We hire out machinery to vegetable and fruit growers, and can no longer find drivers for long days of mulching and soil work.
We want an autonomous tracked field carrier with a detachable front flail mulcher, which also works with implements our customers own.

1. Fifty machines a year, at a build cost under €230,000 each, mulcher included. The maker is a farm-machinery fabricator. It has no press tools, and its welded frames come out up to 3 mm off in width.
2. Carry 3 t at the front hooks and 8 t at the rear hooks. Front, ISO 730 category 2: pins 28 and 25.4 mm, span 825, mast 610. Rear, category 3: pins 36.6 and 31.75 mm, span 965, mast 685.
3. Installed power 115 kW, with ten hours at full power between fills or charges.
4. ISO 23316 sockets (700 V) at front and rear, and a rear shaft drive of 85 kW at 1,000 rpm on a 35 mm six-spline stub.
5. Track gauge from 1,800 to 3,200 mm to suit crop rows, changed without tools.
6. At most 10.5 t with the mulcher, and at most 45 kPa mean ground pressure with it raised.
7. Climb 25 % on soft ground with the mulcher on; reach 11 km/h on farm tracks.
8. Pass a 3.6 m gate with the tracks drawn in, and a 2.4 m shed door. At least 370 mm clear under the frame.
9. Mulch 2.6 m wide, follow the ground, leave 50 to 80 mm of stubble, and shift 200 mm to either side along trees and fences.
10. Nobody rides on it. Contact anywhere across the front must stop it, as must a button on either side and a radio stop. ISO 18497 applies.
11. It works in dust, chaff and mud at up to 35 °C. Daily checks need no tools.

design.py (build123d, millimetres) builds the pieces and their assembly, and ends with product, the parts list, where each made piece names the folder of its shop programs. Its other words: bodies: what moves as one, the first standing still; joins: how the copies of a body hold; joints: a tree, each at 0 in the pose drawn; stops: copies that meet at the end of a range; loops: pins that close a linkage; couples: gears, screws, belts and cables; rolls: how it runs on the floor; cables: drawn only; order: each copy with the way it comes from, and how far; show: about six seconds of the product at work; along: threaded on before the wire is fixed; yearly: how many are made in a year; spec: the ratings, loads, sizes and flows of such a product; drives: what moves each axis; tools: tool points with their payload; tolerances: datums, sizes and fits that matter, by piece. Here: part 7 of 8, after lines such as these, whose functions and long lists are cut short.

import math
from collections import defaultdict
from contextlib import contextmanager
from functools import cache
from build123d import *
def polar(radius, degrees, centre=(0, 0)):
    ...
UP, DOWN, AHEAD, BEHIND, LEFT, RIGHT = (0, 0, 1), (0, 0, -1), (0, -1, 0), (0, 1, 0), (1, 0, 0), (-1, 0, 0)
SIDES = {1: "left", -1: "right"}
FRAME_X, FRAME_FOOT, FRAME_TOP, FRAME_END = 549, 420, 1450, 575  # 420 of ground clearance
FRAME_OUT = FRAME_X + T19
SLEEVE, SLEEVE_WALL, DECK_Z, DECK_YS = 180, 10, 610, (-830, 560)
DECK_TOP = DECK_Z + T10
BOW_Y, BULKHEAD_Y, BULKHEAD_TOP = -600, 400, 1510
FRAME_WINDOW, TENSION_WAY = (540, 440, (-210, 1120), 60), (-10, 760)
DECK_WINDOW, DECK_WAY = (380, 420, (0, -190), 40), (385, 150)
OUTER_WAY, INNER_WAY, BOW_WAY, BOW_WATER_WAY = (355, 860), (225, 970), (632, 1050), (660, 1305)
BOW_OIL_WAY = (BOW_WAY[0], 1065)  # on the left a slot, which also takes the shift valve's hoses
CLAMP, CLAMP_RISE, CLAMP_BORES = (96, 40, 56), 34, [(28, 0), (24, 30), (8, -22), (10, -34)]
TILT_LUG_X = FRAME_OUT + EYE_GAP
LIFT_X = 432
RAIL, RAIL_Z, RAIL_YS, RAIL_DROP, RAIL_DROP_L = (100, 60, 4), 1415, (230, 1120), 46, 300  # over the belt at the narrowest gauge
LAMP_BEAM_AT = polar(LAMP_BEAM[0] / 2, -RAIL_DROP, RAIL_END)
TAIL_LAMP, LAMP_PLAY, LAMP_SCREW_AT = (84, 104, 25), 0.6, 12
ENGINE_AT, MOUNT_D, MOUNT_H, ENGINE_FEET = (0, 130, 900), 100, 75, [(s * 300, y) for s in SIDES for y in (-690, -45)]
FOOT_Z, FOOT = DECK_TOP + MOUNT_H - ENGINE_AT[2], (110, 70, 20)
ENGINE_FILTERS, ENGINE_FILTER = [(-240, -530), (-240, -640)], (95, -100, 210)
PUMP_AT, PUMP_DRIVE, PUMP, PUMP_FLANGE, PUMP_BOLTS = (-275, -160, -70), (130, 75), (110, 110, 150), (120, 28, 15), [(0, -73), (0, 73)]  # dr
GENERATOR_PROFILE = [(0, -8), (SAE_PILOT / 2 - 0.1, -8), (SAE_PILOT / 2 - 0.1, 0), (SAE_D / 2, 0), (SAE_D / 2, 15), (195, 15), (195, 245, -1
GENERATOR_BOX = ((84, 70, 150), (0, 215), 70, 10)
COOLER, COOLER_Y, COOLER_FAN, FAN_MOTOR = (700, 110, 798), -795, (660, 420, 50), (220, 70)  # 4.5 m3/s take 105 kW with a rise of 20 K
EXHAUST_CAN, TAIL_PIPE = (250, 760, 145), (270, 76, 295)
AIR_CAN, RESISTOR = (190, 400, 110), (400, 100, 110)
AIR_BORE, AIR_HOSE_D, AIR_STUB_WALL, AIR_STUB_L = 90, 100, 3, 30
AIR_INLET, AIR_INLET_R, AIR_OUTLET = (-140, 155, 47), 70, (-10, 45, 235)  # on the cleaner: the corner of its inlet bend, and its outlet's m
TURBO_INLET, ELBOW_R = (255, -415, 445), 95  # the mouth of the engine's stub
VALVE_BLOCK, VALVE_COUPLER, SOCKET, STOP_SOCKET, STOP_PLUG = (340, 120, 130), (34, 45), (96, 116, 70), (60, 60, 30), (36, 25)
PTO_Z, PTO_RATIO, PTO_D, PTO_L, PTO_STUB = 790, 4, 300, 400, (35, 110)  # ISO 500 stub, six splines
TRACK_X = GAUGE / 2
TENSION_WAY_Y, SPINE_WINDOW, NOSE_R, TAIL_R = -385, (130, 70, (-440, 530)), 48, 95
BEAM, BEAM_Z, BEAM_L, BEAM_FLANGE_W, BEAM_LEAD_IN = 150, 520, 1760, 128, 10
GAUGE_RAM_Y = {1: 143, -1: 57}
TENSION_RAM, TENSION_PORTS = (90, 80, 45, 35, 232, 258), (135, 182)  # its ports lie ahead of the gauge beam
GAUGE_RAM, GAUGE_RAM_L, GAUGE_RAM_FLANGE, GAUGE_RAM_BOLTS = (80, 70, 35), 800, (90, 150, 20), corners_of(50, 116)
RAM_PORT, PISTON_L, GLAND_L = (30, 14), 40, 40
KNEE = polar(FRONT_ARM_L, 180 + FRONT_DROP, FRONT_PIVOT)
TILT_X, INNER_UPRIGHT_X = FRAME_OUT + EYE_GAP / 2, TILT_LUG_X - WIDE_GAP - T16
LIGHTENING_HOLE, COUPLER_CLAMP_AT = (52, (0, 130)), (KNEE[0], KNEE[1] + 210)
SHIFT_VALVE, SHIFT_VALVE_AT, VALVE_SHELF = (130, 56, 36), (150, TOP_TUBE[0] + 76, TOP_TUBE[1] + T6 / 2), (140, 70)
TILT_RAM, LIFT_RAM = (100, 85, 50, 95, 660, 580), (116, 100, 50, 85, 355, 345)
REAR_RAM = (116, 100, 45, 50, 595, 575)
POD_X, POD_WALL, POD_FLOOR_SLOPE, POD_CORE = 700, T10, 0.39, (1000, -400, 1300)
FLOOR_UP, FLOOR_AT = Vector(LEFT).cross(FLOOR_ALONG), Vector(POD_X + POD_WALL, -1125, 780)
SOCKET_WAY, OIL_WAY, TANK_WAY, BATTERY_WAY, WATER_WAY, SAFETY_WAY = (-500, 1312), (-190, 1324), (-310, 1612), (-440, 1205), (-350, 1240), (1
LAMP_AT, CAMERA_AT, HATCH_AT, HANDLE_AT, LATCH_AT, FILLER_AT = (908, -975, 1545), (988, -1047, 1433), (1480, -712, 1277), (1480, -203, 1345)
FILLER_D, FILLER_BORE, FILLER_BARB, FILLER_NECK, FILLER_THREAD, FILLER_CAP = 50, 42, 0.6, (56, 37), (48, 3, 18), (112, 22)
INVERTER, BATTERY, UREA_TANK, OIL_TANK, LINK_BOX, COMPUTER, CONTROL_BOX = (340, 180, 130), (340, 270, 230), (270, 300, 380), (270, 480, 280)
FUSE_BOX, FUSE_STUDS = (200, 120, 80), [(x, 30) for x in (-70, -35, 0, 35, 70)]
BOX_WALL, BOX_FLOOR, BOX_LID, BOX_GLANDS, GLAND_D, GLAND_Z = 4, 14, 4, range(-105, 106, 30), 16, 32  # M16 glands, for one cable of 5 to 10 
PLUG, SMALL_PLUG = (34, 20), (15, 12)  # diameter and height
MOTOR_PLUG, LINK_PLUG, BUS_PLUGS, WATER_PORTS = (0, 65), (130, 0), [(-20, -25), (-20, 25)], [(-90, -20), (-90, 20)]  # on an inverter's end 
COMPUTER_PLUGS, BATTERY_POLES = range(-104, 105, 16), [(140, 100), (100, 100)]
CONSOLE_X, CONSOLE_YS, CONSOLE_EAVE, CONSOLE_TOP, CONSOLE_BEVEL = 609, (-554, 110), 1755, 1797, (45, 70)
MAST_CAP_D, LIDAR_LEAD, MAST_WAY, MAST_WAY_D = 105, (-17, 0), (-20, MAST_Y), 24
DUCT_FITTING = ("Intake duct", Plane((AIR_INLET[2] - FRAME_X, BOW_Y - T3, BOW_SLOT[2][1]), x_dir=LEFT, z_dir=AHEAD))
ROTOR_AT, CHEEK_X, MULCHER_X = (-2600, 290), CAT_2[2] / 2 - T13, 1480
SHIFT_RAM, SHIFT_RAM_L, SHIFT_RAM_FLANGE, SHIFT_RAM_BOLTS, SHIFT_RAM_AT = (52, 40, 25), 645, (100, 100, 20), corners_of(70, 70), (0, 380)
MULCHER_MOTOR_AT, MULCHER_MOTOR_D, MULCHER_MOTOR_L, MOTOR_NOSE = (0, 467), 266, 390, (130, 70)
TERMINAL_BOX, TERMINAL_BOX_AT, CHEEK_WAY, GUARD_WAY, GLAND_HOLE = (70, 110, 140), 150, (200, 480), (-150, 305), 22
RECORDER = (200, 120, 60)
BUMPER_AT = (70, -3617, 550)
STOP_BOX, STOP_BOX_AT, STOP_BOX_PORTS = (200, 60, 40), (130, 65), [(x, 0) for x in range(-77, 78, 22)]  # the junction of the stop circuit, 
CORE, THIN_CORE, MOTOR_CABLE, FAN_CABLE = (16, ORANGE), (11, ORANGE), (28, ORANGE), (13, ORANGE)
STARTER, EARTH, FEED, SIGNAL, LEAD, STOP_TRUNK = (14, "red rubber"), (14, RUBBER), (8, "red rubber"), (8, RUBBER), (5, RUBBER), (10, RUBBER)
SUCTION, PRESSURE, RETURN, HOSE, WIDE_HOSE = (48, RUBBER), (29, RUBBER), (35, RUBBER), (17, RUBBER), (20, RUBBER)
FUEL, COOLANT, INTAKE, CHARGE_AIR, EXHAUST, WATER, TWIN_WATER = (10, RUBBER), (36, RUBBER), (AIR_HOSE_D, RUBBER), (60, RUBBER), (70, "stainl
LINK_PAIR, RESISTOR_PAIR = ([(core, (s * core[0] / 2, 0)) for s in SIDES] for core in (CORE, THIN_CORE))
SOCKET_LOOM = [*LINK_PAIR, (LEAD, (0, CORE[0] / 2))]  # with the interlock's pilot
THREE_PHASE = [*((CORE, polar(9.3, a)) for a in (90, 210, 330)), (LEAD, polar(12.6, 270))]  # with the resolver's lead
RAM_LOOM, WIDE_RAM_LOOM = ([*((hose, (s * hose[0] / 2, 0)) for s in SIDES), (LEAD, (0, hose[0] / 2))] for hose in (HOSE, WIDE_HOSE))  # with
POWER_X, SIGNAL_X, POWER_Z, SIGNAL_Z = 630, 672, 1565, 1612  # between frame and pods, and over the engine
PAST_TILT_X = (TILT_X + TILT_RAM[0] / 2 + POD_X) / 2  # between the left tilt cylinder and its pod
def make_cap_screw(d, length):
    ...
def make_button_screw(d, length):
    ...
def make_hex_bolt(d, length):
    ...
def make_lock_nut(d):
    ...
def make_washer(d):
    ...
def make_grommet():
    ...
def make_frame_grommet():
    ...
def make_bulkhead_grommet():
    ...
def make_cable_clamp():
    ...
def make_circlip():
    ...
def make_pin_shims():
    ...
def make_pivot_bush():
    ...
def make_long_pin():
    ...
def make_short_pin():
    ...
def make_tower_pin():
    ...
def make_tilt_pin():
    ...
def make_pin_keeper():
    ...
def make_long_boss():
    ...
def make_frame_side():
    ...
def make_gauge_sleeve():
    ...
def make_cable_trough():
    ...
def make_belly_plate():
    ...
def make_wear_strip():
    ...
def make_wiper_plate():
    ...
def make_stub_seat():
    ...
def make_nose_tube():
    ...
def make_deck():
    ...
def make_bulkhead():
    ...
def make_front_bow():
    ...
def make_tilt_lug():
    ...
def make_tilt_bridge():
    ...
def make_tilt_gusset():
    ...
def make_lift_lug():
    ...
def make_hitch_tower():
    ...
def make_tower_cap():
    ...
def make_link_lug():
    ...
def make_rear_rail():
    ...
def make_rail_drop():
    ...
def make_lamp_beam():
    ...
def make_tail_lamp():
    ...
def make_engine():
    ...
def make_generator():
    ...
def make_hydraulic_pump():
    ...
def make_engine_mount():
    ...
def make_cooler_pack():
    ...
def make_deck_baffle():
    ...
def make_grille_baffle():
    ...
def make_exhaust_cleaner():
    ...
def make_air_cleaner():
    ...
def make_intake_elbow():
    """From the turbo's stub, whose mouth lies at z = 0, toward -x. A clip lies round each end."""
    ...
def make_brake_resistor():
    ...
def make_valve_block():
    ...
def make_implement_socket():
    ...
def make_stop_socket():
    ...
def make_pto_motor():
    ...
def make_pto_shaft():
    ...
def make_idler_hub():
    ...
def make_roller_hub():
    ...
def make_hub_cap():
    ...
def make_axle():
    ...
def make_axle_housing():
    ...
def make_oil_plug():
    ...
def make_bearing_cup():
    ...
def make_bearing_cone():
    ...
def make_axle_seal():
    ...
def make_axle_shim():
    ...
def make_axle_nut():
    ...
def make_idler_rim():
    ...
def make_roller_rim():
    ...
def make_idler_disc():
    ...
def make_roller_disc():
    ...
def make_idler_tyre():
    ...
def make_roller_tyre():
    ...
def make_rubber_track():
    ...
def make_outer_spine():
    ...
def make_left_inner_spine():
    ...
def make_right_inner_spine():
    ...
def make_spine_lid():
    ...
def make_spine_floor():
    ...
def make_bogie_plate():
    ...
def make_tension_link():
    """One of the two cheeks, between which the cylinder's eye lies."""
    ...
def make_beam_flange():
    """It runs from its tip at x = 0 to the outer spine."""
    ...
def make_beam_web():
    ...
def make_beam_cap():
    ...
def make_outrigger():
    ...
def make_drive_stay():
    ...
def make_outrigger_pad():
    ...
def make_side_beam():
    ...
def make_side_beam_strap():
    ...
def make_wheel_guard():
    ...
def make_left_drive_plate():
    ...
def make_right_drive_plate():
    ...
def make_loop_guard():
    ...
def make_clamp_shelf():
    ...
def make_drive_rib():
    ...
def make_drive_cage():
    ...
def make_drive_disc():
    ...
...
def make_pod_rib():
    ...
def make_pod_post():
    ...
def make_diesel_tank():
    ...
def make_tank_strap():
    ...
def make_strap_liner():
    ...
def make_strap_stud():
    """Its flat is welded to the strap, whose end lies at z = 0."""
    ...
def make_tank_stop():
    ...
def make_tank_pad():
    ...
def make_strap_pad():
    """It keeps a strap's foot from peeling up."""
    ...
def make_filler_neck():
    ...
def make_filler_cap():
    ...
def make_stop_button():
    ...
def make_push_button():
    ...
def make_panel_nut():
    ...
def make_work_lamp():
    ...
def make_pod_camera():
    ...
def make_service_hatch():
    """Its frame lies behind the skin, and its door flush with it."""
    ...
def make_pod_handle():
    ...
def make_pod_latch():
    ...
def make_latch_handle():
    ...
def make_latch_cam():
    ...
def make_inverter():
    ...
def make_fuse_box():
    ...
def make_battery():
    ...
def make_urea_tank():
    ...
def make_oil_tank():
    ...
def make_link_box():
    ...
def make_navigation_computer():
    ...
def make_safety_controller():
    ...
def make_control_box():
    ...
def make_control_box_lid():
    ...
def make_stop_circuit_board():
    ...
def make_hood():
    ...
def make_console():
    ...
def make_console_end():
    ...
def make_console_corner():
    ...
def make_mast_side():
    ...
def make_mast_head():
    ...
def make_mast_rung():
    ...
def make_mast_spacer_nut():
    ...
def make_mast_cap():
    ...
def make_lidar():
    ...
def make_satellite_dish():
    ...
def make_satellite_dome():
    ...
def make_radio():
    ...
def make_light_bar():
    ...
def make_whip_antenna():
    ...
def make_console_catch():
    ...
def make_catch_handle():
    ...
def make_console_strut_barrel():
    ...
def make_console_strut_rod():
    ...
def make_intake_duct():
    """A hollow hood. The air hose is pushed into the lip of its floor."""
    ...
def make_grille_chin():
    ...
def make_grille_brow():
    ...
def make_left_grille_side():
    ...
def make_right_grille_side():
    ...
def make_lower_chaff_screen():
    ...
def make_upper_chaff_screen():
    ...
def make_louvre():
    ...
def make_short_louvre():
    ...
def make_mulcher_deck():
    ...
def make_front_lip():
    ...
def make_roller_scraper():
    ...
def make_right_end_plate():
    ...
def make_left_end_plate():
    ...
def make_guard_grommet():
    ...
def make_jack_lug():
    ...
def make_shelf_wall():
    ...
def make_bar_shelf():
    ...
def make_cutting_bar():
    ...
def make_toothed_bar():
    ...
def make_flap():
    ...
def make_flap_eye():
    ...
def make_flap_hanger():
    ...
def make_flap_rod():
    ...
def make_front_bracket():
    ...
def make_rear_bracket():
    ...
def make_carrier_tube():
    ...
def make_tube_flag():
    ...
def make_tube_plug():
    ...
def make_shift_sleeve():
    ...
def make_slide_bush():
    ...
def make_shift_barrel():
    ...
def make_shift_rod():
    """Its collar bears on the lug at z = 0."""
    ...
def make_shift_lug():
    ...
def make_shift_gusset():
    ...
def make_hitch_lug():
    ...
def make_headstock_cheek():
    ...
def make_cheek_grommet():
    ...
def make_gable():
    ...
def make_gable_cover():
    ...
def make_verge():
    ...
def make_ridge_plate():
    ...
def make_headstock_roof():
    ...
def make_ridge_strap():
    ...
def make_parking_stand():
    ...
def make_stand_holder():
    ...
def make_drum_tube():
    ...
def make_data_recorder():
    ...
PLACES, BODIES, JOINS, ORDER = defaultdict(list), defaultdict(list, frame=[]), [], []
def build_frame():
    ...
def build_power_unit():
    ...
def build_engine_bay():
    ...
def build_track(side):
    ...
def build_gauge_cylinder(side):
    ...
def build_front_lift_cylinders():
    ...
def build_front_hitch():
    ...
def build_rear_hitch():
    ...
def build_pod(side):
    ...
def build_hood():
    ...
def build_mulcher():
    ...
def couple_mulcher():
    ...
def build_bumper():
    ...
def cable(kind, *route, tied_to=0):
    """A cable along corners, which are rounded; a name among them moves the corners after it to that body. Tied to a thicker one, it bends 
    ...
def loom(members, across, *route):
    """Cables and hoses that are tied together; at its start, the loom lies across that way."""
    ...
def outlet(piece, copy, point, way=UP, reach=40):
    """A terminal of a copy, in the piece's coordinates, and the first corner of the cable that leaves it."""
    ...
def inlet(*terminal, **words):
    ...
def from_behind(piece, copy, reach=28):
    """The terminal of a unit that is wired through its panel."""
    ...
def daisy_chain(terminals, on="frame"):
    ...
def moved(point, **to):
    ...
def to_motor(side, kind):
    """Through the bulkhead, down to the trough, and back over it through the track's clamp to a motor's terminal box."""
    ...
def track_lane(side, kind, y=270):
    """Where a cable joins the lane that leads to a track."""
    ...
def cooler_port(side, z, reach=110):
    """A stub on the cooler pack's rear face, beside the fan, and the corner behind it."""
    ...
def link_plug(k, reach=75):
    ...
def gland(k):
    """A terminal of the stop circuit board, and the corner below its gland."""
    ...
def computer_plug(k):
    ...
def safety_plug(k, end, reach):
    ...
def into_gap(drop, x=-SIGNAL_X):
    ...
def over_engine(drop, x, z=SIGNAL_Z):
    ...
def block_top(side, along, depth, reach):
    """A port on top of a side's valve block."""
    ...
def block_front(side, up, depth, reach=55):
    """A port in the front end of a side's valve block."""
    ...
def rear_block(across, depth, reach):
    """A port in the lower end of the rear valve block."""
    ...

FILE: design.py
def lay_power_cables():
    for k in range(4):
        (start, _), (plug, _) = link_plug(k), outlet("Inverter", k + 1, (*LINK_PLUG, INVERTER[2] + PLUG[1]))
        loom(LINK_PAIR, LEFT, start, plug + FLOOR_UP * ((start.Z - plug.Z) / FLOOR_UP.Z), plug)
    generator, pto, left, right = (outlet("Inverter", k + 1, (INVERTER[0] / 2 + PLUG[1], *MOTOR_PLUG))[0] for k in range(4))
    terminal = inlet("Generator", 1, (GENERATOR_BOX[0][0] / 2, GENERATOR_BOX[1][1], 100), LEFT, 360)
    loom(THREE_PHASE, BEHIND, generator, moved(generator, x=terminal[0].X), *terminal)
    x, z = -INNER_WAY[0] + 12, INNER_WAY[1] + 6
    loom(THREE_PHASE, BEHIND, pto, moved(pto, x=-480), (-480, 20, 1060), (-330, 170, 1010), (x - 12, 300, z), (x, 380, z), (x, 600, z), *inlet("PTO motor", 1, (*polar(PTO_D / 2, 50), 290), (*polar(1, 50), 0), 110))
    lane = track_lane(1, MOTOR_CABLE)
    cable(MOTOR_CABLE, left, moved(left, x=-POWER_X), moved(left, x=-POWER_X, z=POWER_Z), (400, left.Y, POWER_Z), moved(lane, y=150, z=POWER_Z), moved(lane, y=150), *to_motor(1, MOTOR_CABLE))
    lane = track_lane(-1, MOTOR_CABLE, 235)
    cable(MOTOR_CABLE, right, moved(right, x=-POWER_X), moved(right, x=-POWER_X, z=POWER_Z - 30), moved(lane, z=POWER_Z - 30), lane, *to_motor(-1, MOTOR_CABLE))
    rear, front, resistor, fan = (link_plug(k, reach) for k, reach in ((4, 96), (5, 96), (6, 64), (7, 64)))
    socket = inlet("Implement socket", 2, (0, 0, 0), DOWN, 100)
    loom(SOCKET_LOOM, UP, *rear, moved(rear[1], x=-600), (-600, -330, 1385), (-600, -40, 1385), (-600, 0, 1190), (-500, 30, 1150), (-500, 200, 1110), moved(socket[0], x=-400), *socket)
    socket = inlet("Implement socket", 1, (0, 0, 0), DOWN, front[1].Y - BOW_Y)
    loom(SOCKET_LOOM, UP, *front, moved(front[1], x=-POWER_X - 8), moved(front[1], x=-POWER_X - 8, z=POWER_Z + 55), moved(socket[0], z=POWER_Z + 55), *socket)
    terminal = inlet("Brake resistor", 1, (-RESISTOR[0] / 2, 0, 80), RIGHT, 55)
    loom(RESISTOR_PAIR, UP, *resistor, moved(resistor[1], x=-595), (-595, -505, 1400), (-595, -450, 1478), moved(terminal[0], z=1478), *terminal)
    cable(FAN_CABLE, *fan, moved(fan[1], x=-655), (-655, -508, 1400), (-655, -512, 1478), (-520, -560, 1478), (-325, -540, 1400), *cooler_port(-1, 1375, 150)[::-1])


def lay_supply_cables():
    """24 V from the battery, through the isolator and the fuses."""
    plus, minus = (outlet("Battery", 1, (x, y + 9 * s, BATTERY[2] + PLUG[1] / 2), (0, s, 0), reach) for (x, y), s, reach in zip(BATTERY_POLES, (-1, 1), (290, 70)))
    to_pump, to_computer, to_board, to_starter, main = (outlet("Fuse box", 1, (*p, FUSE_BOX[2] + PLUG[1]), reach=210) for p in FUSE_STUDS)
    cable(STARTER, *plus, main[0])
    for kind, start, (dy, dz), end in ((STARTER, [*to_starter, (-864, -730, 1222), (-850, -520, 1200)], (-9, -5), [(-400, -530, 1300), (-200, -530, 1400), (400, -530, 1400), (400, -480, 1060), (245, -140, 1000), (245, -140, 885)]),
                                       (EARTH, minus, (9, -5), [(-400, -390, 1190), (-300, -360, 1060), (-200, -350, 1060)]),
                                       (FEED, [*to_pump, (-900, -640, 1240)], (0, 11), [(-400, -600, 1290), *cooler_port(-1, 1340)[::-1]])):
        y, z = BATTERY_WAY[0] + dy, BATTERY_WAY[1] + dz
        cable(kind, *start, (-770, y, z), (-490, y, z), *end)
    foot = Vector(ENGINE_AT) + Vector(*ENGINE_FEET[0], FOOT_Z + FOOT[2] / 2)
    cable(EARTH, foot + Vector(0, FOOT[1] / 2, 0), foot + Vector(0, 100, 0), moved(foot, y=foot.Y + 100, z=DECK_TOP))  # past the rubber mounts
    board, computer = gland(7), computer_plug(13)
    cable(FEED, *to_board, (-900, -620, 1240), (-885, -540, 1250), moved(board[1], x=-800, y=-450, z=1310), moved(board[1], z=1400), board[0])
    cable(FEED, *to_computer, (-925, -620, 1260), (-900, -330, 1430), moved(computer[1], x=-815, z=1432), moved(computer[1], z=1400), computer[0])

def lay_stop_cables():
    controller, right_brake, left_brake, valves, engine, torque_off, contactor = (gland(k) for k in range(7))
    to_board, to_computer, computer = safety_plug(4, -1, 40), safety_plug(3, -1, 62), computer_plug(0)
    cable(SIGNAL, *controller, moved(controller[1], x=-800), moved(to_board[1], x=-800, y=-60, z=1392), moved(to_board[1], x=-795, y=40, z=1410), moved(to_board[1], x=-775, z=1400), to_board[0])
    cable(SIGNAL, computer[0], moved(computer[1], z=to_computer[1].Z), *to_computer[::-1])

    # what the board switches
    cable(SIGNAL, contactor[0], moved(contactor[1], z=1400), moved(contactor[1], x=-790, y=-470, z=1400), moved(link_plug(8)[1], x=-790, y=-520), *link_plug(8, 35)[::-1])
    chain = [[outlet("Inverter", k + 1, (*p, INVERTER[2] + SMALL_PLUG[1]), reach=35) for p in BUS_PLUGS] for k in range(4)]
    cable(SIGNAL, torque_off[0], moved(torque_off[1], z=1370), moved(torque_off[1], x=-900, z=1370), *chain[0][0][::-1])
    for (_, out), (into, _) in zip(chain, chain[1:]):
        cable(SIGNAL, *out, *into[::-1])
    drive_bus = computer_plug(1)
    cable(SIGNAL, *drive_bus, moved(drive_bus[1], x=-800, z=1415), moved(drive_bus[1], x=-900, z=1460), *chain[3][1][::-1])
    for side, drop in ((-1, right_brake), (1, left_brake)):
        lane = track_lane(side, SIGNAL, 75)
        up = moved(drop[1], x=-POWER_X, z=POWER_Z + 75)
        cable(SIGNAL, *into_gap([drop[0], drop[1] - Vector(0, 0, 6)], -POWER_X), up, *[moved(up, x=lane[0])] * (side > 0), moved(lane, z=up.Z), lane, *to_motor(side, SIGNAL), tied_to=21)
    supply = [block_top(side, 20, 20, 190) for side in (-1, 1)]
    cable(SIGNAL, *into_gap(valves, -660), moved(valves[1], x=-660, z=1290), (-640, -290, 1040), (-530, -60, 1010), *supply[0][::-1])
    cable(SIGNAL, *over_engine(engine, -310, POWER_Z + 55), moved(engine[1], x=-310, z=1060), (-310, -280, 1030), (-245, -280, 1030))

    # what the safety controller reads
    y, z = SAFETY_WAY
    through = lambda k, dy, dz: [safety_plug(k, 1, 1)[0], (-POD_X - POD_WALL - GLAND_Z, y + dy, z + dz), (-SIGNAL_X + 20, y + dy, z + dz)]
    right_stop, left_stop, reset, start = (from_behind(*b) for b in (("Stop button", 2), ("Stop button", 1), ("Push button", 1), ("Push button", 2)))
    cable(SIGNAL, safety_plug(0, 1, 1)[0], moved(safety_plug(0, 1, 1)[0], z=1635), "right cover", (-800, 0, 1645), (-1100, -200, 1645), (-1290, -850, 1555), (-1340, -880, 1150), *right_stop[::-1])
    way = TANK_WAY[0] - 80
    cable(SIGNAL, *through(1, 9, 0), (560, y + 9, z + 15), (620, way, z + 15), (670, way, TANK_WAY[1]), (760, way, TANK_WAY[1]), "left cover", (790, -560, 1645), (1060, -640, 1635), (1060, -1005, 1518),
          (1060, -1110, 1100), (1160, -1010, 1030), *start[::-1])
    daisy_chain([start, reset, left_stop], "left cover")
    front, rear = (from_behind("Stop socket", k, 65) for k in (1, 2))
    cable(SIGNAL, *through(2, 0, 9), (540, y, z + 28), (585, -420, z + 28), moved(front[1], x=588, y=-420), *front[::-1])
    cable(SIGNAL, *through(3, 0, -9), (-560, y, z - 9), (-425, 170, z - 9), moved(rear[1], x=-425, y=170), moved(rear[1], x=-400), *rear[::-1])
    cable(SIGNAL, *through(4, -9, 0), (-300, y - 9, z), (-300, 0, z), "console", (-200, 10, 1720), *from_behind("Radio", 1, 60)[::-1])


def lay_signal_cables():
    tail_lamps, rear_bus, valves, roof, lidar, fuel, left_pod, engine, fan, bus, right_pod = (computer_plug(k) for k in range(2, 13))
    dish, dome, radio, *bars = (from_behind(*u) for u in (("Satellite dish", 1), ("Satellite dome", 1), ("Radio", 1), *(("Light bar", k + 1) for k in range(4))))
    cable(SIGNAL, *over_engine(lidar, -100), (-50, 10, SIGNAL_Z + 20), "console", (60, 10, 1700), (*MAST_WAY, 1720), (*MAST_WAY, CONSOLE_TOP + 100), *inlet("Lidar", 1, (*LIDAR_LEAD, 0), DOWN, 100))
    cable(SIGNAL, *over_engine(roof, -330), (-270, 25, SIGNAL_Z + 40), "console", (-170, 25, 1735), *from_behind("Radio", 1, 50)[::-1])
    daisy_chain([radio, dish, bars[2], bars[0], bars[1], bars[3], dome, from_behind("Whip antenna", 1)], "console")
    cable(SIGNAL, *over_engine(engine, -320, POWER_Z + 32), (-320, -130, 1400), (-310, -200, 1000), (-245, -200, 1000))
    cable(SIGNAL, *over_engine(fan, -280), (-280, -400, SIGNAL_Z), (-280, -560, 1375), (-280, COOLER_Y + COOLER[1] / 2, 1375))
    cable(SIGNAL, *right_pod, moved(right_pod[1], x=-800), moved(right_pod[1], x=-800, z=1620), "right cover", (-790, -340, 1640), (-908, -640, 1620), *from_behind("Work lamp", 2, 35)[::-1])
    way, lamp = TANK_WAY[0] - 20, from_behind("Work lamp", 1)[0]
    cable(LEAD, *over_engine(left_pod, 300), (600, way, SIGNAL_Z), (790, way, SIGNAL_Z), "left cover", (830, -500, 1640), (908, -640, 1630), (908, -940, 1532), lamp + Vector(0, 3, -16), lamp)
    cable(LEAD, "left cover", *from_behind("Work lamp", 1, 22), (950, -1010, 1480), *from_behind("Pod camera", 1, 24)[::-1])
    # One cable links the valve blocks: their bus, and the supply that the stop circuit board switches
    right, left = (block_top(side, 60, 20, 200) for side in (-1, 1))
    cable(SIGNAL, *into_gap(valves, -680), moved(valves[1], x=-680, z=1330), (-660, 0, 1130), (-530, 30, 1040), *block_top(-1, 40, 20, 205)[::-1])
    cable(SIGNAL, *right, (-300, 384, 1025), (300, 384, 1025), *left[::-1])
    x, z = INNER_WAY
    cable(SIGNAL, *block_top(1, 80, 20, 175), (x, 345, z + 27), (x, 440, z + 27), *rear_block(-45, 30, 60))
    cable(SIGNAL, *over_engine(bus, 575, POWER_Z + 25), (605, -440, POWER_Z + 25), (606, -440, 1215), *inlet("Implement socket", 1, (-20, 14, 0), DOWN, 60))
    socket = inlet("Implement socket", 2, (0, 20, 0), DOWN, 45)
    cable(SIGNAL, *over_engine(rear_bus, -480, POWER_Z + 25), (-410, 150, POWER_Z + 25), (-410, 150, 1170), moved(socket[0], x=-390), *socket)
    way = TANK_WAY[0] + 35
    cable(LEAD, *over_engine(fuel, 300), (600, way, SIGNAL_Z), (800, way, SIGNAL_Z), (1100, way - 60, SIGNAL_Z - 15), (FILLER_AT[0] - FILLER_NECK[0] / 2, FILLER_AT[1], SIGNAL_Z - 12))
    # The engine's control unit works the urea pump, and reads the exhaust cleaner's sensors
    cable(SIGNAL, *outlet("Urea tank", 1, (UREA_TANK[0] / 2, 70, 330), LEFT), (-790, -355, 1388), (-POWER_X, -355, 1388), (-POWER_X + 15, -310, 1290), (-480, -300, 1290), (-330, -320, 1150), (-320, -240, 1050), (-245, -240, 1050))
    cable(SIGNAL, (-225, -90, 1050), (-225, -10, 1050), (-300, 190, 1190), (-440, 290, 1230), *inlet("Exhaust cleaner", 1, (-EXHAUST_CAN[1] / 2, -40, EXHAUST_CAN[2] - 40), RIGHT, 60))
    for k, side in enumerate((-1, 1)):
        x, lead = side * (FRAME_OUT + RAIL[0] / 2), over_engine(tail_lamps, SIGNAL_X) if side > 0 else [*into_gap(tail_lamps, -685), moved(tail_lamps[1], x=-685, z=1475)]
        on_rail, inboard = RAIL_Z + RAIL[1] / 2 + 4, side * (FRAME_OUT - 4)
        cable(LEAD, *lead, (side * 680, 170, on_rail + 20), (x, RAIL_YS[0] + 30, on_rail), (x, FRAME_END, on_rail), (inboard - side * 8, FRAME_END + 80, on_rail), (inboard, FRAME_END + 200, RAIL_Z), (inboard, RAIL_YS[1], RAIL_Z),
              (inboard - side * 25, *LAMP_BEAM_AT), outlet("Tail lamp", k + 1, (0, 0, -TAIL_LAMP[2]))[0])


def lay_implement_cables():
    on_mulcher = lambda x, y, z: (x, ROTOR_AT[0] + y, ROTOR_AT[1] + z)
    x = TILT_LUG_X - CLAMP_RISE

    def along_hitch(kind, y):
        """Down between the tilt cylinder and the pod, then beside the arm and through the clamp in the coupler's fork."""
        z = COUPLER_CLAMP_AT[1] + dict(CLAMP_BORES)[kind[0]]
        return [(PAST_TILT_X, y, 1060), (PAST_TILT_X, y, z), (x, -1160, z - 10), "coupler", (x, KNEE[0] + 300, z - 50), (x, KNEE[0] + 110, z), (x, KNEE[0] - 130, z), "headstock", (x, KNEE[0] - 300, z - 20)]

    socket = lambda u, reach: outlet("Implement socket", 1, (u, 0, SOCKET[2] + 25), reach=reach)
    # What runs on to the housing hangs in a free elbow, which opens and closes with the side shift
    motor = lambda v: inlet("Mulcher motor", 1, (MULCHER_MOTOR_D / 2 + 15, v, TERMINAL_BOX_AT + TERMINAL_BOX[2]), reach=90)
    gland = inlet("Mulcher motor", 1, (MULCHER_MOTOR_D / 2 + 12, -TERMINAL_BOX[1] / 2, TERMINAL_BOX_AT + 25), AHEAD, 225)
    cable(MOTOR_CABLE, *socket(10, 130), *along_hitch(MOTOR_CABLE, -875), on_mulcher(600, -20, 540), "mulcher", on_mulcher(930, 90, 540), *gland)
    way, z = BOW_WATER_WAY
    cable(TWIN_WATER, *cooler_port(1, 1290, 200), (450, -380, 1290), (way, -380, z), (way, BOW_Y - 260, z), *along_hitch(TWIN_WATER, -925), on_mulcher(650, -20, 490), "mulcher", *motor(-15))  # with quick couplers
    recorder = lambda u, reach=40: outlet("Data recorder", 1, (u, 0, RECORDER[2]), reach=reach)
    cheek = lambda x, k: on_mulcher(x, *polar(9, 90 + 120 * k, CHEEK_WAY))
    cable(SIGNAL, *socket(-20, 70), *along_hitch(SIGNAL, -830), cheek(520, 0), cheek(-500, 0), *recorder(60)[::-1])
    cable(SIGNAL, "headstock", *recorder(40), cheek(-500, 2), cheek(520, 2), on_mulcher(540, -220, 455), "mulcher", *motor(25))
    sonar = lambda k: from_behind("Ultrasonic sensor", k)
    cable(SIGNAL, "headstock", *recorder(-60), on_mulcher(-450, -600, 520), *from_behind("Ultrasonic sensor", 2, 110)[::-1])
    cable(LEAD, "headstock", *recorder(-35, 70), on_mulcher(-600, -860, 570), *from_behind("Bumper camera", 1, 35)[::-1])
    for chain in ((2, 1, 3, 4), (2, 5, 6)):
        daisy_chain([sonar(k) for k in chain], "headstock")

    # The stop circuit has a cable of its own, and each of its switches and radars a lead of its own
    in_bumper = lambda *point: Vector(BUMPER_AT) + Vector(point)
    port = lambda k, height: outlet("Stop junction box", 1, (*STOP_BOX_PORTS[k], STOP_BOX[2] + SMALL_PLUG[1]), reach=height - STOP_BOX[2] - SMALL_PLUG[1])
    trunk = inlet("Stop junction box", 1, (STOP_BOX[0] / 2 + SMALL_PLUG[1], 0, STOP_BOX[2] / 2), LEFT, 35)
    cable(STOP_TRUNK, *outlet("Stop socket", 1, (0, 0, STOP_SOCKET[2] + STOP_PLUG[1]), reach=60), (688, -770, 1350), (686, -785, 1150), *along_hitch(STOP_TRUNK, -790), on_mulcher(470, 280, 440), on_mulcher(470, -560, 440),
          in_bumper(390, 180, 110), in_bumper(280, 170, 110), *trunk)
    cable(SIGNAL, "headstock", *port(7, 140), in_bumper(280, 200, 140), in_bumper(400, 210, 140), on_mulcher(500, -560, 420), on_mulcher(520, -130, 425), "mulcher", on_mulcher(1000, -190, 400),
          on_mulcher(1250, *GUARD_WAY), on_mulcher(1530, *GUARD_WAY), on_mulcher(1530, -160, 520),
          from_behind("Stop button", 3)[0])
    strip = lambda k: inlet("Contact strip", k, (0, 0, 0), BEHIND)
    cable(LEAD, "headstock", *port(3, 175), moved(strip(1)[0], z=port(3, 175)[1].Z), *strip(1))
    for side, ports, (pad_strip, stop, radar) in ((1, (6, 5, 4), (2, 4, 1)), (-1, (0, 1, 2), (3, 5, 2))):
        ends = strip(pad_strip), from_behind("Stop button", stop)[::-1], [in_bumper(side * 1180, 245, 335), *from_behind("Radar", radar, 20)[::-1]]
        for k, height, end in zip(ports, (95, 110, 125), ends):
            cable(LEAD, "headstock", *port(k, height), *(in_bumper(side * x, y, height) for x, y in ((280, 95), (560, 95))), *end)


def lay_oil_hoses():
    """Each cylinder's two hoses and its encoder's lead run to the valve at its foot."""
    def coupler(side, along, row, reach=62):
        return outlet("Valve block", 1 if side > 0 else 2, (along, -side * row * 28, VALVE_BLOCK[2] + VALVE_COUPLER[1]), reach=reach)

    def ram_port(kind, ram, copy, reach=65, along=None):
        return inlet(f"{kind} barrel", copy, (0, ram[0] / 2 - 2 + RAM_PORT[1], along or ram[3] + 30), BEHIND, reach)

    for k, (side, hand) in enumerate(SIDES.items(), 1):
        here = lambda x, y, z: (side * x, y, z)
        loom(RAM_LOOM, LEFT, *block_top(side, -145, FRAME_X - LIFT_X - 12, 130), here(LIFT_X, -300, 970), f"{hand} front lift barrel", *ram_port("Front lift", LIFT_RAM, k, 70))
        loom(RAM_LOOM, LEFT, *block_top(side, -145, 45, 140), here(510, -100, 975), here(BOW_WAY[0], -330, BOW_WAY[1]), here(BOW_WAY[0], BOW_Y - 115, BOW_WAY[1]), f"{hand} tilt barrel", *ram_port("Tilt", TILT_RAM, k, 110))
        float_block = lambda way, reach: outlet("Float accumulator", k, (*(45 * v for v in way[:2]), 22), way, reach)
        cable(HOSE, *float_block((0, -side, 0), 60), here(475, -520, 932), f"{hand} front lift barrel", *ram_port("Front lift", LIFT_RAM, k, 65, LIFT_RAM[4] - GLAND_L - 10))
        cable(SIGNAL, *float_block(LEFT, 60), *block_front(side, 45, 22)[::-1])
        x, z = OUTER_WAY
        loom(WIDE_RAM_LOOM, UP, *coupler(side, -40, 1, 110), here(x - 20, 320, z), here(x, 380, z), here(x, 490, z), here(x, 490, 1080), f"{hand} rear lift barrel", *ram_port("Rear lift", REAR_RAM, k, 75))
        elbow = moved(coupler(side, -40, -1)[0], x=side * DECK_WAY[0]) - Vector(0, 0, VALVE_COUPLER[0] / 2)
        loom(RAM_LOOM, LEFT, elbow, here(*DECK_WAY, DECK_TOP + 35), here(*DECK_WAY, DECK_Z - 15), here(DECK_WAY[0], *polar(GAUGE_RAM[0] / 2, 90 if side > 0 else 35, (GAUGE_RAM_Y[side], BEAM_Z))))
        # The tensioner is single-acting, and open to its accumulator
        foot = lambda way: outlet("Accumulator", k, (*(45 * v for v in way[:2]), 22), way, 70)
        pair = [(HOSE, (0, 0)), (LEAD, (11, 0))]
        loom(pair, UP, *block_front(side, -20, 85), here(FRAME_X - 10, *TENSION_WAY), here(FRAME_OUT + 75, *TENSION_WAY), here(615, -360, 700), f"{hand} track", here(965, -360, 680), *foot((-side, 0, 0))[::-1])
        loom(pair, LEFT, f"{hand} track", *foot(AHEAD), here(TRACK_X, -250, 655), here(TRACK_X, TENSION_WAY_Y, 660), f"{hand} tension barrel", *ram_port("Tension", TENSION_RAM, k, 90, TENSION_PORTS[0]))
    # The shift valve is fed along the underside of the left tilt cylinder, and its own hoses pass between the coupler's tubes and over the headstock's rear gable
    valve = lambda y, reach: outlet("Shift valve", 1, (SHIFT_VALVE[0] / 2, y, 15), LEFT, reach)
    x, z, feed = BOW_OIL_WAY[0], BOW_OIL_WAY[1] + 32, valve(14, 110)
    loom(RAM_LOOM, LEFT, *block_top(1, -105, 45, 260), (530, -90, z), (x, -330, z), (x, BOW_Y - 60, z), (PAST_TILT_X, -755, 1040), (PAST_TILT_X, -760, 790), "left tilt barrel", (TILT_X, -900, 822), (TILT_X, -1300, 858),
         "coupler", (580, -1590, 850), moved(feed[1], y=-1660, z=850), *feed[::-1])
    barrel = inlet("Shift barrel", 1, (0, SHIFT_RAM[0] / 2, -160), BEHIND, 170)
    loom(RAM_LOOM, UP, "coupler", *valve(-14, 55), (340, -1735, 975), (310, -1900, 977), "headstock", (280, -2180, 1015), (275, -2380, 1015), *barrel)
    pump = lambda way, along, reach: outlet("Hydraulic pump", 1, (*(v * PUMP[1] / 2 for v in way[:2]), along), way, reach)
    tank = lambda y: outlet("Oil tank", 1, (OIL_TANK[0] / 2, y, 215), LEFT, 120)
    (y, z), (x, low) = OIL_WAY, INNER_WAY
    cable(SUCTION, *tank(30), (-850, y + 24, z), (-640, y + 24, z), (-305, -125, 1190), *pump(BEHIND, 85, 120)[::-1])
    cable(PRESSURE, *pump(RIGHT, 50, 125), block_front(-1, 40, 94)[0])
    for kind, along in ((PRESSURE, 40), (RETURN, 120)):
        ends = [coupler(side, along, -1, 70) for side in SIDES]
        cable(kind, *ends[0], *(moved(ends[0][1], x=side * 170, z=660) for side in SIDES), *ends[1][::-1])
    cable(PRESSURE, *block_top(1, -20, 100, 170), (x + 18, 290, low - 5), (x + 18, 530, low - 5), *rear_block(35, 100, 15)[1:])
    cable(RETURN, *block_top(1, -80, 100, 230), (x - 15, 250, low - 5), (x - 15, 530, low - 5), *rear_block(5, 105, 15)[1:])
    cable(RETURN, *block_top(-1, -80, 100, 200), (-360, -150, 1020), (-340, -480, 1000), *cooler_port(-1, 850, 120)[::-1])
    cable(RETURN, *cooler_port(-1, 1270, 200), (-400, -260, 1240), (-620, y - 30, z - 15), (-850, y - 30, z), *tank(-40)[::-1])


def lay_engine_hoses():
    """Fuel, urea, air, exhaust and water."""
    on_engine = lambda *point: Vector(ENGINE_AT) + Vector(point)
    filter_top, way = on_engine(*ENGINE_FILTERS[0], ENGINE_FILTER[1] + ENGINE_FILTER[2]), TANK_WAY[0] + 70
    cable(FUEL, (FILLER_AT[0] - FILLER_NECK[0] / 2, FILLER_AT[1], SIGNAL_Z), (900, way, SIGNAL_Z - 15), (760, way, SIGNAL_Z), (640, way, SIGNAL_Z), (560, way - 40, SIGNAL_Z + 18), moved(filter_top, x=-262, z=SIGNAL_Z + 18), moved(filter_top, x=-262))
    cable(LEAD, *outlet("Urea tank", 1, (UREA_TANK[0] / 2, 100, 330), LEFT), (-790, -325, 1392), (-SIGNAL_X + 30, -325, 1392), (-SIGNAL_X + 30, -325, 1500), (-480, 255, 1500), *inlet("Exhaust cleaner", 1, (-EXHAUST_CAN[1] / 2, 0, EXHAUST_CAN[2]), RIGHT, 60))
    cable(INTAKE, DUCT_FITTING[1].origin, outlet("Air cleaner", 1, Vector(AIR_INLET) - Vector(AIR_INLET_R + AIR_STUB_L, 0, 0))[0])
    cable(INTAKE, *outlet("Air cleaner", 1, AIR_OUTLET, reach=75), *inlet("Intake elbow", 1, (5 - AIR_STUB_L - ELBOW_R, 0, ELBOW_R), RIGHT, 75))
    cable(EXHAUST, on_engine(255, -300, 330), on_engine(255, 25, 392))
    for start, end in (((135, -690, 280), (275, -870, 400)), ((200, -690, -50), (318, -870, -100))):
        cable(COOLANT, on_engine(*start), on_engine(end[0], *start[1:]), on_engine(*end))
    for start, x in (((245, -470, 375), 210), ((-185, -590, 330), -210)):  # turbo > cooler > manifold
        cable(CHARGE_AIR, on_engine(*start), on_engine(x, -690, 465), on_engine(x, -870, 465))


def lay_water_hoses():
    """The electrics' cooling water. Flow and return run in one sleeve, and the generator's jacket carries the manifolds."""
    ports = [[outlet("Inverter", k + 1, (*p, INVERTER[2] + SMALL_PLUG[1]), reach=55) for p in WATER_PORTS] for k in range(4)]
    y, z = WATER_WAY
    cable(TWIN_WATER, *cooler_port(-1, 1220, 130), (-440, y, z - 20), (-620, y, z), (-830, y, z), (-930, -530, 1310), *ports[0][0][::-1])
    for (_, out), (into, _) in zip(ports, ports[1:]):
        cable(WATER, *out, *into[::-1])
    jacket = lambda side, y, reach=110: outlet("Generator", 1, (-side * GENERATOR_PROFILE[5][0], 0, y), (-side, 0, 0), reach)
    resistor = lambda u: outlet("Brake resistor", 1, (u, RESISTOR[1] / 2, 60), BEHIND, 130)
    cable(TWIN_WATER, *cooler_port(1, 1220, 130), (480, -450, 1200), *resistor(-150)[::-1])
    cable(TWIN_WATER, *resistor(150), (400, 0, 1110), *outlet("Generator", 1, (*polar(GENERATOR_PROFILE[5][0], 135), 45), (*polar(1, 135), 0), 90)[::-1])
    x, z = -INNER_WAY[0] - 18, INNER_WAY[1] - 10
    cable(TWIN_WATER, *jacket(-1, 75, 105), (x, 370, z), (x, 520, z), *inlet("PTO motor", 1, (*polar(PTO_D / 2, 20), 200), (*polar(1, 20), 0), 90))
    for side in SIDES:
        cable(TWIN_WATER, *jacket(side, 28, 150), (side * 335, 85, 1170), (side * 455, 90, 1300), (side * 478, 250, 1320), track_lane(side, TWIN_WATER, 370), *to_motor(side, TWIN_WATER))


build_frame()
build_front_lift_cylinders()
build_power_unit()
build_front_hitch()
build_rear_hitch()
build_engine_bay()
for side in SIDES:
    build_gauge_cylinder(side)
for side in SIDES:
    build_track(side)
for side in SIDES:
    build_pod(side)
build_hood()
build_mulcher()
couple_mulcher()
build_bumper()
lay_power_cables()
lay_supply_cables()
lay_stop_cables()
lay_signal_cables()
lay_implement_cables()
lay_oil_hoses()
lay_engine_hoses()
lay_water_hoses()


def copies(piece, shape):
    return [place * shape for place in PLACES[piece]]


if __name__ == "__main__":
    assembly = Compound(children=[
        *copies("Mulcher deck", make_mulcher_deck()),  # Mulcher deck
        *copies("Front lip", make_front_lip()),  # Front lip
        *copies("Roller scraper", make_roller_scraper()),  # Roller scraper
        *copies("Frame side", make_frame_side()),  # Frame side
        *copies("Gauge sleeve", make_gauge_sleeve()),  # Gauge sleeve
        *copies("Belly plate", make_belly_plate()),  # Belly plate
        *copies("Nose tube", make_nose_tube()),  # Nose tube
        *copies("Deck", make_deck()),  # Deck
        *copies("Cable clamp", make_cable_clamp()),  # Cable clamp
        *copies("Cable trough", make_cable_trough()),  # Cable trough
        *copies("Bulkhead", make_bulkhead()),  # Bulkhead
        *copies("Front bow", make_front_bow()),  # Front bow
        *copies("Cover lug", make_cover_lug()),  # Cover lug
        *copies("Link lug", make_link_lug()),  # Link lug
        *copies("Pin keeper", make_pin_keeper()),  # Pin keeper
        *copies("Hitch tower", make_hitch_tower()),  # Hitch tower
        *copies("Tower cap", make_tower_cap()),  # Tower cap
        *copies("Lift lug", make_lift_lug()),  # Lift lug
        *copies("Deck baffle", make_deck_baffle()),  # Deck baffle
        *copies("Stub seat", make_stub_seat()),  # Stub seat
        *copies("Tilt bridge", make_tilt_bridge()),  # Tilt bridge
        *copies("Tilt gusset", make_tilt_gusset()),  # Tilt gusset
        *copies("Tilt lug", make_tilt_lug()),  # Tilt lug
        *copies("Rear rail", make_rear_rail()),  # Rear rail
        *copies("Rail drop", make_rail_drop()),  # Rail drop
        *copies("Lamp beam", make_lamp_beam()),  # Lamp beam
        *copies("Wear strip", make_wear_strip()),  # Wear strip
        *copies("Wiper plate", make_wiper_plate()),  # Wiper plate
        *copies("Button screw M8x20, thread lock", make_button_screw(8, 20)),  # Button screw M8x20, thread lock
        *copies("Tail lamp", make_tail_lamp()),  # Tail lamp
        *copies("Cap screw M6x16, nylon patch", make_cap_screw(6, 16)),  # Cap screw M6x16, nylon patch
        *copies("Frame grommet", make_frame_grommet()),  # Frame grommet
        *copies("Bulkhead grommet", make_bulkhead_grommet()),  # Bulkhead grommet
        *copies("Grommet", make_grommet()),  # Grommet
        *copies("Engine mount", make_engine_mount()),  # Engine mount
        *copies("Cap screw M16x30, thread lock", make_cap_screw(16, 30)),  # Cap screw M16x30, thread lock
        *copies("Valve block", make_valve_block()),  # Valve block
        *copies("Cap screw M10x35, thread lock", make_cap_screw(10, 35)),  # Cap screw M10x35, thread lock
        *copies("Float accumulator", make_float_accumulator()),  # Float accumulator
        *copies("Cap screw M8x30, thread lock", make_cap_screw(8, 30)),  # Cap screw M8x30, thread lock
        *copies("Implement socket", make_implement_socket()),  # Implement socket
        *copies("Cap screw M8x20, thread lock", make_cap_screw(8, 20)),  # Cap screw M8x20, thread lock
        *copies("Stop socket", make_stop_socket()),  # Stop socket
        *copies("PTO motor", make_pto_motor()),  # PTO motor
        *copies("PTO shaft", make_pto_shaft()),  # PTO shaft
        *copies("Cap screw M16x45, thread lock", make_cap_screw(16, 45)),  # Cap screw M16x45, thread lock
        *copies("Front lift barrel", make_front_lift_barrel()),  # Front lift barrel
        *copies("Front lift rod", make_front_lift_rod()),  # Front lift rod
        *copies("Short pin", make_short_pin()),  # Short pin
        *copies("Pin shims", make_pin_shims()),  # Pin shims
        *copies("Circlip", make_circlip()),  # Circlip
        *copies("Engine", make_engine()),  # Engine
        *copies("Generator", make_generator()),  # Generator
        *copies("Cap screw M10x30, thread lock", make_cap_screw(10, 30)),  # Cap screw M10x30, thread lock
        *copies("Hydraulic pump", make_hydraulic_pump()),  # Hydraulic pump
        *copies("Cap screw M12x35, thread lock", make_cap_screw(12, 35)),  # Cap screw M12x35, thread lock
        *copies("Hex bolt M16x40, thread lock", make_hex_bolt(16, 40)),  # Hex bolt M16x40, thread lock
        *copies("Rock tube", make_rock_tube()),  # Rock tube
        *copies("Lift lever", make_lift_lever()),  # Lift lever
        *copies("Front arm", make_front_arm()),  # Front arm
        *copies("Front arm tube", make_front_arm_tube()),  # Front arm tube
        *copies("Arm tube cap", make_arm_tube_cap()),  # Arm tube cap
        *copies("Rock plug", make_rock_plug()),  # Rock plug
        *copies("Stub bush", make_stub_bush()),  # Stub bush
        *copies("Long boss", make_long_boss()),  # Long boss
        *copies("Pivot bush", make_pivot_bush()),  # Pivot bush
        *copies("Stub pin", make_stub_pin()),  # Stub pin
        *copies("Coupler mid tube", make_coupler_mid_tube()),  # Coupler mid tube
        *copies("Coupler tube cap", make_coupler_tube_cap()),  # Coupler tube cap
        *copies("Top link lug", make_top_link_lug()),  # Top link lug
        *copies("Coupler top tube", make_coupler_top_tube()),  # Coupler top tube
        *copies("Inner upright", make_inner_upright()),  # Inner upright
        *copies("Fork lug", make_fork_lug()),  # Fork lug
        *copies("Outer upright", make_outer_upright()),  # Outer upright
        *copies("Left front hook", make_left_front_hook()),  # Left front hook
        *copies("Right front hook", make_right_front_hook()),  # Right front hook
        *copies("Valve guard", make_valve_guard()),  # Valve guard
        *copies("Valve shelf", make_valve_shelf()),  # Valve shelf
        *copies("Shift valve", make_shift_valve()),  # Shift valve
        *copies("Knee pin", make_knee_pin()),  # Knee pin
        *copies("Tilt barrel", make_tilt_barrel()),  # Tilt barrel
        *copies("Tilt rod", make_tilt_rod()),  # Tilt rod
        *copies("Tilt pin", make_tilt_pin()),  # Tilt pin
        *copies("Long pin", make_long_pin()),  # Long pin
        *copies("Rear lift barrel", make_rear_lift_barrel()),  # Rear lift barrel
        *copies("Rear lift rod", make_rear_lift_rod()),  # Rear lift rod
        *copies("Rear arm tube", make_rear_arm_tube()),  # Rear arm tube
        *copies("Rear arm", make_rear_arm()),  # Rear arm
        *copies("Tower pin", make_tower_pin()),  # Tower pin
        *copies("Rear link", make_rear_link()),  # Rear link
        *copies("Short boss", make_short_boss()),  # Short boss
        *copies("Rear mast", make_rear_mast()),  # Rear mast
        *copies("Rear top tube", make_rear_top_tube()),  # Rear top tube
        *copies("Mast spacer", make_mast_spacer()),  # Mast spacer
        *copies("Rear upright", make_rear_upright()),  # Rear upright
        *copies("Fork web", make_fork_web()),  # Fork web
        *copies("Rear hook", make_rear_hook()),  # Rear hook
        *copies("Rear top link", make_rear_top_link()),  # Rear top link
        *copies("Rear top pin", make_rear_top_pin()),  # Rear top pin
        *copies("Rear top pin shims", make_rear_top_pin_shims()),  # Rear top pin shims
        *copies("Linch pin", make_linch_pin()),  # Linch pin
        *copies("Cooler pack", make_cooler_pack()),  # Cooler pack
        *copies("Cap screw M12x30, thread lock", make_cap_screw(12, 30)),  # Cap screw M12x30, thread lock
        *copies("Exhaust cleaner", make_exhaust_cleaner()),  # Exhaust cleaner
        *copies("Air cleaner", make_air_cleaner()),  # Air cleaner
        *copies("Brake resistor", make_brake_resistor()),  # Brake resistor
        *copies("Intake elbow", make_intake_elbow()),  # Intake elbow
        *copies("Gauge barrel", make_gauge_barrel()),  # Gauge barrel
        *copies("Gauge rod", make_gauge_rod()),  # Gauge rod
        *copies("Gauge coupling", make_gauge_coupling()),  # Gauge coupling
        *copies("Left inner spine", make_left_inner_spine()),  # Left inner spine
        *copies("Beam flange", make_beam_flange()),  # Beam flange
        *copies("Beam web", make_beam_web()),  # Beam web
        *copies("Beam cap", make_beam_cap()),  # Beam cap
        *copies("Outer spine", make_outer_spine()),  # Outer spine
        *copies("Axle housing", make_axle_housing()),  # Axle housing
        *copies("Spine floor", make_spine_floor()),  # Spine floor
        *copies("Spine lid", make_spine_lid()),  # Spine lid
        *copies("Drive stay", make_drive_stay()),  # Drive stay
        *copies("Left drive plate", make_left_drive_plate()),  # Left drive plate
        *copies("Loop guard", make_loop_guard()),  # Loop guard
        *copies("Clamp shelf", make_clamp_shelf()),  # Clamp shelf
        *copies("Drive rib", make_drive_rib()),  # Drive rib
        *copies("Outrigger", make_outrigger()),  # Outrigger
        *copies("Outrigger pad", make_outrigger_pad()),  # Outrigger pad
        *copies("Accumulator", make_accumulator()),  # Accumulator
        *copies("Cap screw M8x25, thread lock", make_cap_screw(8, 25)),  # Cap screw M8x25, thread lock
        *copies("Bearing cup", make_bearing_cup()),  # Bearing cup

        *copies("Bearing cone", make_bearing_cone()),  # Bearing cone
        *copies("Axle seal", make_axle_seal()),  # Axle seal
        *copies("Axle", make_axle()),  # Axle
        *copies("Axle shim", make_axle_shim()),  # Axle shim
        *copies("Idler hub", make_idler_hub()),  # Idler hub
        *copies("Axle nut", make_axle_nut()),  # Axle nut
        *copies("Hub cap", make_hub_cap()),  # Hub cap
        *copies("Oil plug", make_oil_plug()),  # Oil plug
        *copies("Tension link", make_tension_link()),  # Tension link
        *copies("Tension barrel", make_tension_barrel()),  # Tension barrel
        *copies("Tension rod", make_tension_rod()),  # Tension rod
        *copies("Bogie plate", make_bogie_plate()),  # Bogie plate
        *copies("Roller hub", make_roller_hub()),  # Roller hub
        *copies("Reducer spindle", make_reducer_spindle()),  # Reducer spindle
        *copies("Reducer hub", make_reducer_hub()),  # Reducer hub
        *copies("Reducer gears", make_reducer_gears()),  # Reducer gears
        *copies("Cap screw M20x50, thread lock", make_cap_screw(20, 50)),  # Cap screw M20x50, thread lock
        *copies("Track motor stator", make_track_motor_stator()),  # Track motor stator
        *copies("Track motor rotor", make_track_motor_rotor()),  # Track motor rotor
        *copies("Track brake", make_track_brake()),  # Track brake
        *copies("Cap screw M12x120, thread lock", make_cap_screw(12, 120)),  # Cap screw M12x120, thread lock
        *copies("Drive cage", make_drive_cage()),  # Drive cage
        *copies("Drive disc", make_drive_disc()),  # Drive disc
        *copies("Hex bolt M16x35, thread lock", make_hex_bolt(16, 35)),  # Hex bolt M16x35, thread lock
        *copies("Hex bolt M20x45, thread lock", make_hex_bolt(20, 45)),  # Hex bolt M20x45, thread lock
        *copies("Idler rim", make_idler_rim()),  # Idler rim
        *copies("Idler disc", make_idler_disc()),  # Idler disc
        *copies("Idler tyre", make_idler_tyre()),  # Idler tyre
        *copies("Hex bolt M20x35, thread lock", make_hex_bolt(20, 35)),  # Hex bolt M20x35, thread lock
        *copies("Roller rim", make_roller_rim()),  # Roller rim
        *copies("Roller disc", make_roller_disc()),  # Roller disc
        *copies("Roller tyre", make_roller_tyre()),  # Roller tyre
        *copies("Rubber track", make_rubber_track()),  # Rubber track
        *copies("Side beam", make_side_beam()),  # Side beam
        *copies("Wheel guard", make_wheel_guard()),  # Wheel guard
        *copies("Side beam strap", make_side_beam_strap()),  # Side beam strap
        *copies("Hex bolt M16x50, thread lock", make_hex_bolt(16, 50)),  # Hex bolt M16x50, thread lock
        *copies("Right inner spine", make_right_inner_spine()),  # Right inner spine
        *copies("Right drive plate", make_right_drive_plate()),  # Right drive plate
        *copies("Left pod wall", make_left_pod_wall()),  # Left pod wall
        *copies("Left pod floor", make_left_pod_floor()),  # Left pod floor
        *copies("Pod rib", make_pod_rib()),  # Pod rib
        *copies("Pod post", make_pod_post()),  # Pod post
        *copies("Tank stop", make_tank_stop()),  # Tank stop
        *copies("Tank pad", make_tank_pad()),  # Tank pad
        *copies("Diesel tank", make_diesel_tank()),  # Diesel tank
        *copies("Tank strap", make_tank_strap()),  # Tank strap
        *copies("Strap stud", make_strap_stud()),  # Strap stud
        *copies("Strap liner", make_strap_liner()),  # Strap liner
        *copies("Strap pad", make_strap_pad()),  # Strap pad
        *copies("Cap screw M8x30", make_cap_screw(8, 30)),  # Cap screw M8x30
        *copies("Lock nut M8", make_lock_nut(8)),  # Lock nut M8
        *copies("Washer M12", make_washer(12)),  # Washer M12
        *copies("Lock nut M12", make_lock_nut(12)),  # Lock nut M12
        *copies("Filler neck", make_filler_neck()),  # Filler neck
        *copies("Signal grommet", make_signal_grommet()),  # Signal grommet
        *copies("Latch keeper", make_latch_keeper()),  # Latch keeper
        *copies("Pod hinge post", make_pod_hinge_post()),  # Pod hinge post
        *copies("Cover seal", make_cover_seal()),  # Cover seal
        *copies("Button screw M6x16, nylon patch", make_button_screw(6, 16)),  # Button screw M6x16, nylon patch
        *copies("Left upper skin", make_left_upper_skin()),  # Left upper skin
        *copies("Left lower skin", make_left_lower_skin()),  # Left lower skin
        *copies("Left pod roof", make_left_pod_roof()),  # Left pod roof
        *copies("Left pod shoulder", make_left_pod_shoulder()),  # Left pod shoulder
        *copies("Pod back", make_pod_back()),  # Pod back
        *copies("Hinge knuckle", make_hinge_knuckle()),  # Hinge knuckle
        *copies("Cover rib", make_cover_rib()),  # Cover rib
        *copies("Pod handle", make_pod_handle()),  # Pod handle
        *copies("Cap screw M5x10, nylon patch", make_cap_screw(5, 10)),  # Cap screw M5x10, nylon patch
        *copies("Pod camera", make_pod_camera()),  # Pod camera
        *copies("Work lamp", make_work_lamp()),  # Work lamp
        *copies("Cap screw M6x12, nylon patch", make_cap_screw(6, 12)),  # Cap screw M6x12, nylon patch
        *copies("Service hatch", make_service_hatch()),  # Service hatch
        *copies("Stop button", make_stop_button()),  # Stop button
        *copies("Panel nut", make_panel_nut()),  # Panel nut
        *copies("Push button", make_push_button()),  # Push button
        *copies("Pod latch", make_pod_latch()),  # Pod latch
        *copies("Latch handle", make_latch_handle()),  # Latch handle
        *copies("Latch cam", make_latch_cam()),  # Latch cam
        *copies("Cover strut barrel", make_cover_strut_barrel()),  # Cover strut barrel
        *copies("Cover strut rod", make_cover_strut_rod()),  # Cover strut rod
        *copies("Strut foot", make_strut_foot()),  # Strut foot
        *copies("Strut lug", make_strut_lug()),  # Strut lug
        *copies("Shoulder screw", make_shoulder_screw()),  # Shoulder screw
        *copies("Filler cap", make_filler_cap()),  # Filler cap
        *copies("Right pod wall", make_right_pod_wall()),  # Right pod wall
        *copies("Right pod floor", make_right_pod_floor()),  # Right pod floor
        *copies("Wide grommet", make_wide_grommet()),  # Wide grommet
        *copies("Link box", make_link_box()),  # Link box
        *copies("Control box", make_control_box()),  # Control box
        *copies("Cap screw M6x20, nylon patch", make_cap_screw(6, 20)),  # Cap screw M6x20, nylon patch
        *copies("Navigation computer", make_navigation_computer()),  # Navigation computer
        *copies("Safety controller", make_safety_controller()),  # Safety controller
        *copies("Stop circuit board", make_stop_circuit_board()),  # Stop circuit board
        *copies("Cap screw M3x8, nylon patch", make_cap_screw(3, 8)),  # Cap screw M3x8, nylon patch
        *copies("Control box lid", make_control_box_lid()),  # Control box lid
        *copies("Cap screw M5x12, nylon patch", make_cap_screw(5, 12)),  # Cap screw M5x12, nylon patch
        *copies("Fuse box", make_fuse_box()),  # Fuse box
        *copies("Cap screw M8x16, thread lock", make_cap_screw(8, 16)),  # Cap screw M8x16, thread lock
        *copies("Battery", make_battery()),  # Battery
        *copies("Inverter", make_inverter()),  # Inverter
        *copies("Urea tank", make_urea_tank()),  # Urea tank
        *copies("Oil tank", make_oil_tank()),  # Oil tank
        *copies("Right upper skin", make_right_upper_skin()),  # Right upper skin
        *copies("Right lower skin", make_right_lower_skin()),  # Right lower skin
        *copies("Right pod roof", make_right_pod_roof()),  # Right pod roof
        *copies("Right pod shoulder", make_right_pod_shoulder()),  # Right pod shoulder
        *copies("Grille brow", make_grille_brow()),  # Grille brow
        *copies("Grille chin", make_grille_chin()),  # Grille chin
        *copies("Left grille side", make_left_grille_side()),  # Left grille side
        *copies("Right grille side", make_right_grille_side()),  # Right grille side
        *copies("Lower chaff screen", make_lower_chaff_screen()),  # Lower chaff screen
        *copies("Upper chaff screen", make_upper_chaff_screen()),  # Upper chaff screen
        *copies("Short louvre", make_short_louvre()),  # Short louvre
        *copies("Louvre", make_louvre()),  # Louvre
        *copies("Peg lug", make_peg_lug()),  # Peg lug
        *copies("Grille baffle", make_grille_baffle()),  # Grille baffle
        *copies("Washer M8", make_washer(8)),  # Washer M8
        *copies("Button screw M8x16, thread lock", make_button_screw(8, 16)),  # Button screw M8x16, thread lock
        *copies("Hood", make_hood()),  # Hood
        *copies("Hood hinge post", make_hood_hinge_post()),  # Hood hinge post
        *copies("Intake duct", make_intake_duct()),  # Intake duct
        *copies("Console strut barrel", make_console_strut_barrel()),  # Console strut barrel
        *copies("Console strut rod", make_console_strut_rod()),  # Console strut rod
        *copies("Console", make_console()),  # Console
        *copies("Console end", make_console_end()),  # Console end
        *copies("Console corner", make_console_corner()),  # Console corner
        *copies("Mast side", make_mast_side()),  # Mast side
        *copies("Mast head", make_mast_head()),  # Mast head
        *copies("Mast rung", make_mast_rung()),  # Mast rung
        *copies("Mast cap", make_mast_cap()),  # Mast cap
        *copies("Mast grommet", make_mast_grommet()),  # Mast grommet
        *copies("Lidar", make_lidar()),  # Lidar
        *copies("Mast spacer nut", make_mast_spacer_nut()),  # Mast spacer nut
        *copies("Satellite dish", make_satellite_dish()),  # Satellite dish
        *copies("Satellite dome", make_satellite_dome()),  # Satellite dome
        *copies("Radio", make_radio()),  # Radio
        *copies("Whip antenna", make_whip_antenna()),  # Whip antenna
        *copies("Light bar", make_light_bar()),  # Light bar
        *copies("Button screw M6x12, nylon patch", make_button_screw(6, 12)),  # Button screw M6x12, nylon patch
        *copies("Console catch", make_console_catch()),  # Console catch
        *copies("Catch handle", make_catch_handle()),  # Catch handle
        *copies("Shelf wall", make_shelf_wall()),  # Shelf wall
        *copies("Flap hanger", make_flap_hanger()),  # Flap hanger
        *copies("Bar shelf", make_bar_shelf()),  # Bar shelf
        *copies("Left end plate", make_left_end_plate()),  # Left end plate
        *copies("Right end plate", make_right_end_plate()),  # Right end plate
        *copies("Jack lug", make_jack_lug()),  # Jack lug
        *copies("Front bracket", make_front_bracket()),  # Front bracket
        *copies("Rear bracket", make_rear_bracket()),  # Rear bracket
        *copies("Headstock cheek", make_headstock_cheek()),  # Headstock cheek
        *copies("Gable", make_gable()),  # Gable
        *copies("Ridge plate", make_ridge_plate()),  # Ridge plate
        *copies("Ridge strap", make_ridge_strap()),  # Ridge strap
        *copies("Headstock roof", make_headstock_roof()),  # Headstock roof
        *copies("Verge", make_verge()),  # Verge
        *copies("Hitch lug", make_hitch_lug()),  # Hitch lug
        *copies("Shift sleeve", make_shift_sleeve()),  # Shift sleeve
        *copies("Slide bush", make_slide_bush()),  # Slide bush
        *copies("Shift barrel", make_shift_barrel()),  # Shift barrel
        *copies("Shift rod", make_shift_rod()),  # Shift rod
        *copies("Shift lug", make_shift_lug()),  # Shift lug
        *copies("Shift gusset", make_shift_gusset()),  # Shift gusset
        *copies("Carrier tube", make_carrier_tube()),  # Carrier tube
        *copies("Tube flag", make_tube_flag()),  # Tube flag
        *copies("Tube plug", make_tube_plug()),  # Tube plug
        *copies("Hex bolt M12x25, thread lock", make_hex_bolt(12, 25)),  # Hex bolt M12x25, thread lock
        *copies("Stand holder", make_stand_holder()),  # Stand holder
        *copies("Flap", make_flap()),  # Flap
        *copies("Flap eye", make_flap_eye()),  # Flap eye
        *copies("Flap rod", make_flap_rod()),  # Flap rod
        *copies("Toothed bar", make_toothed_bar()),  # Toothed bar
        *copies("Hex bolt M12x20, thread lock", make_hex_bolt(12, 20)),  # Hex bolt M12x20, thread lock
        *copies("Cutting bar", make_cutting_bar()),  # Cutting bar
        *copies("Hex bolt M12x30, thread lock", make_hex_bolt(12, 30)),  # Hex bolt M12x30, thread lock
        *copies("Gable cover", make_gable_cover()),  # Gable cover
        *copies("Guard grommet", make_guard_grommet()),  # Guard grommet
        *copies("Cheek grommet", make_cheek_grommet()),  # Cheek grommet
        *copies("Parking stand", make_parking_stand()),  # Parking stand
        *copies("Hex bolt M12x70, thread lock", make_hex_bolt(12, 70)),  # Hex bolt M12x70, thread lock
        *copies("Data recorder", make_data_recorder()),  # Data recorder
        *copies("Drum tube", make_drum_tube()),  # Drum tube
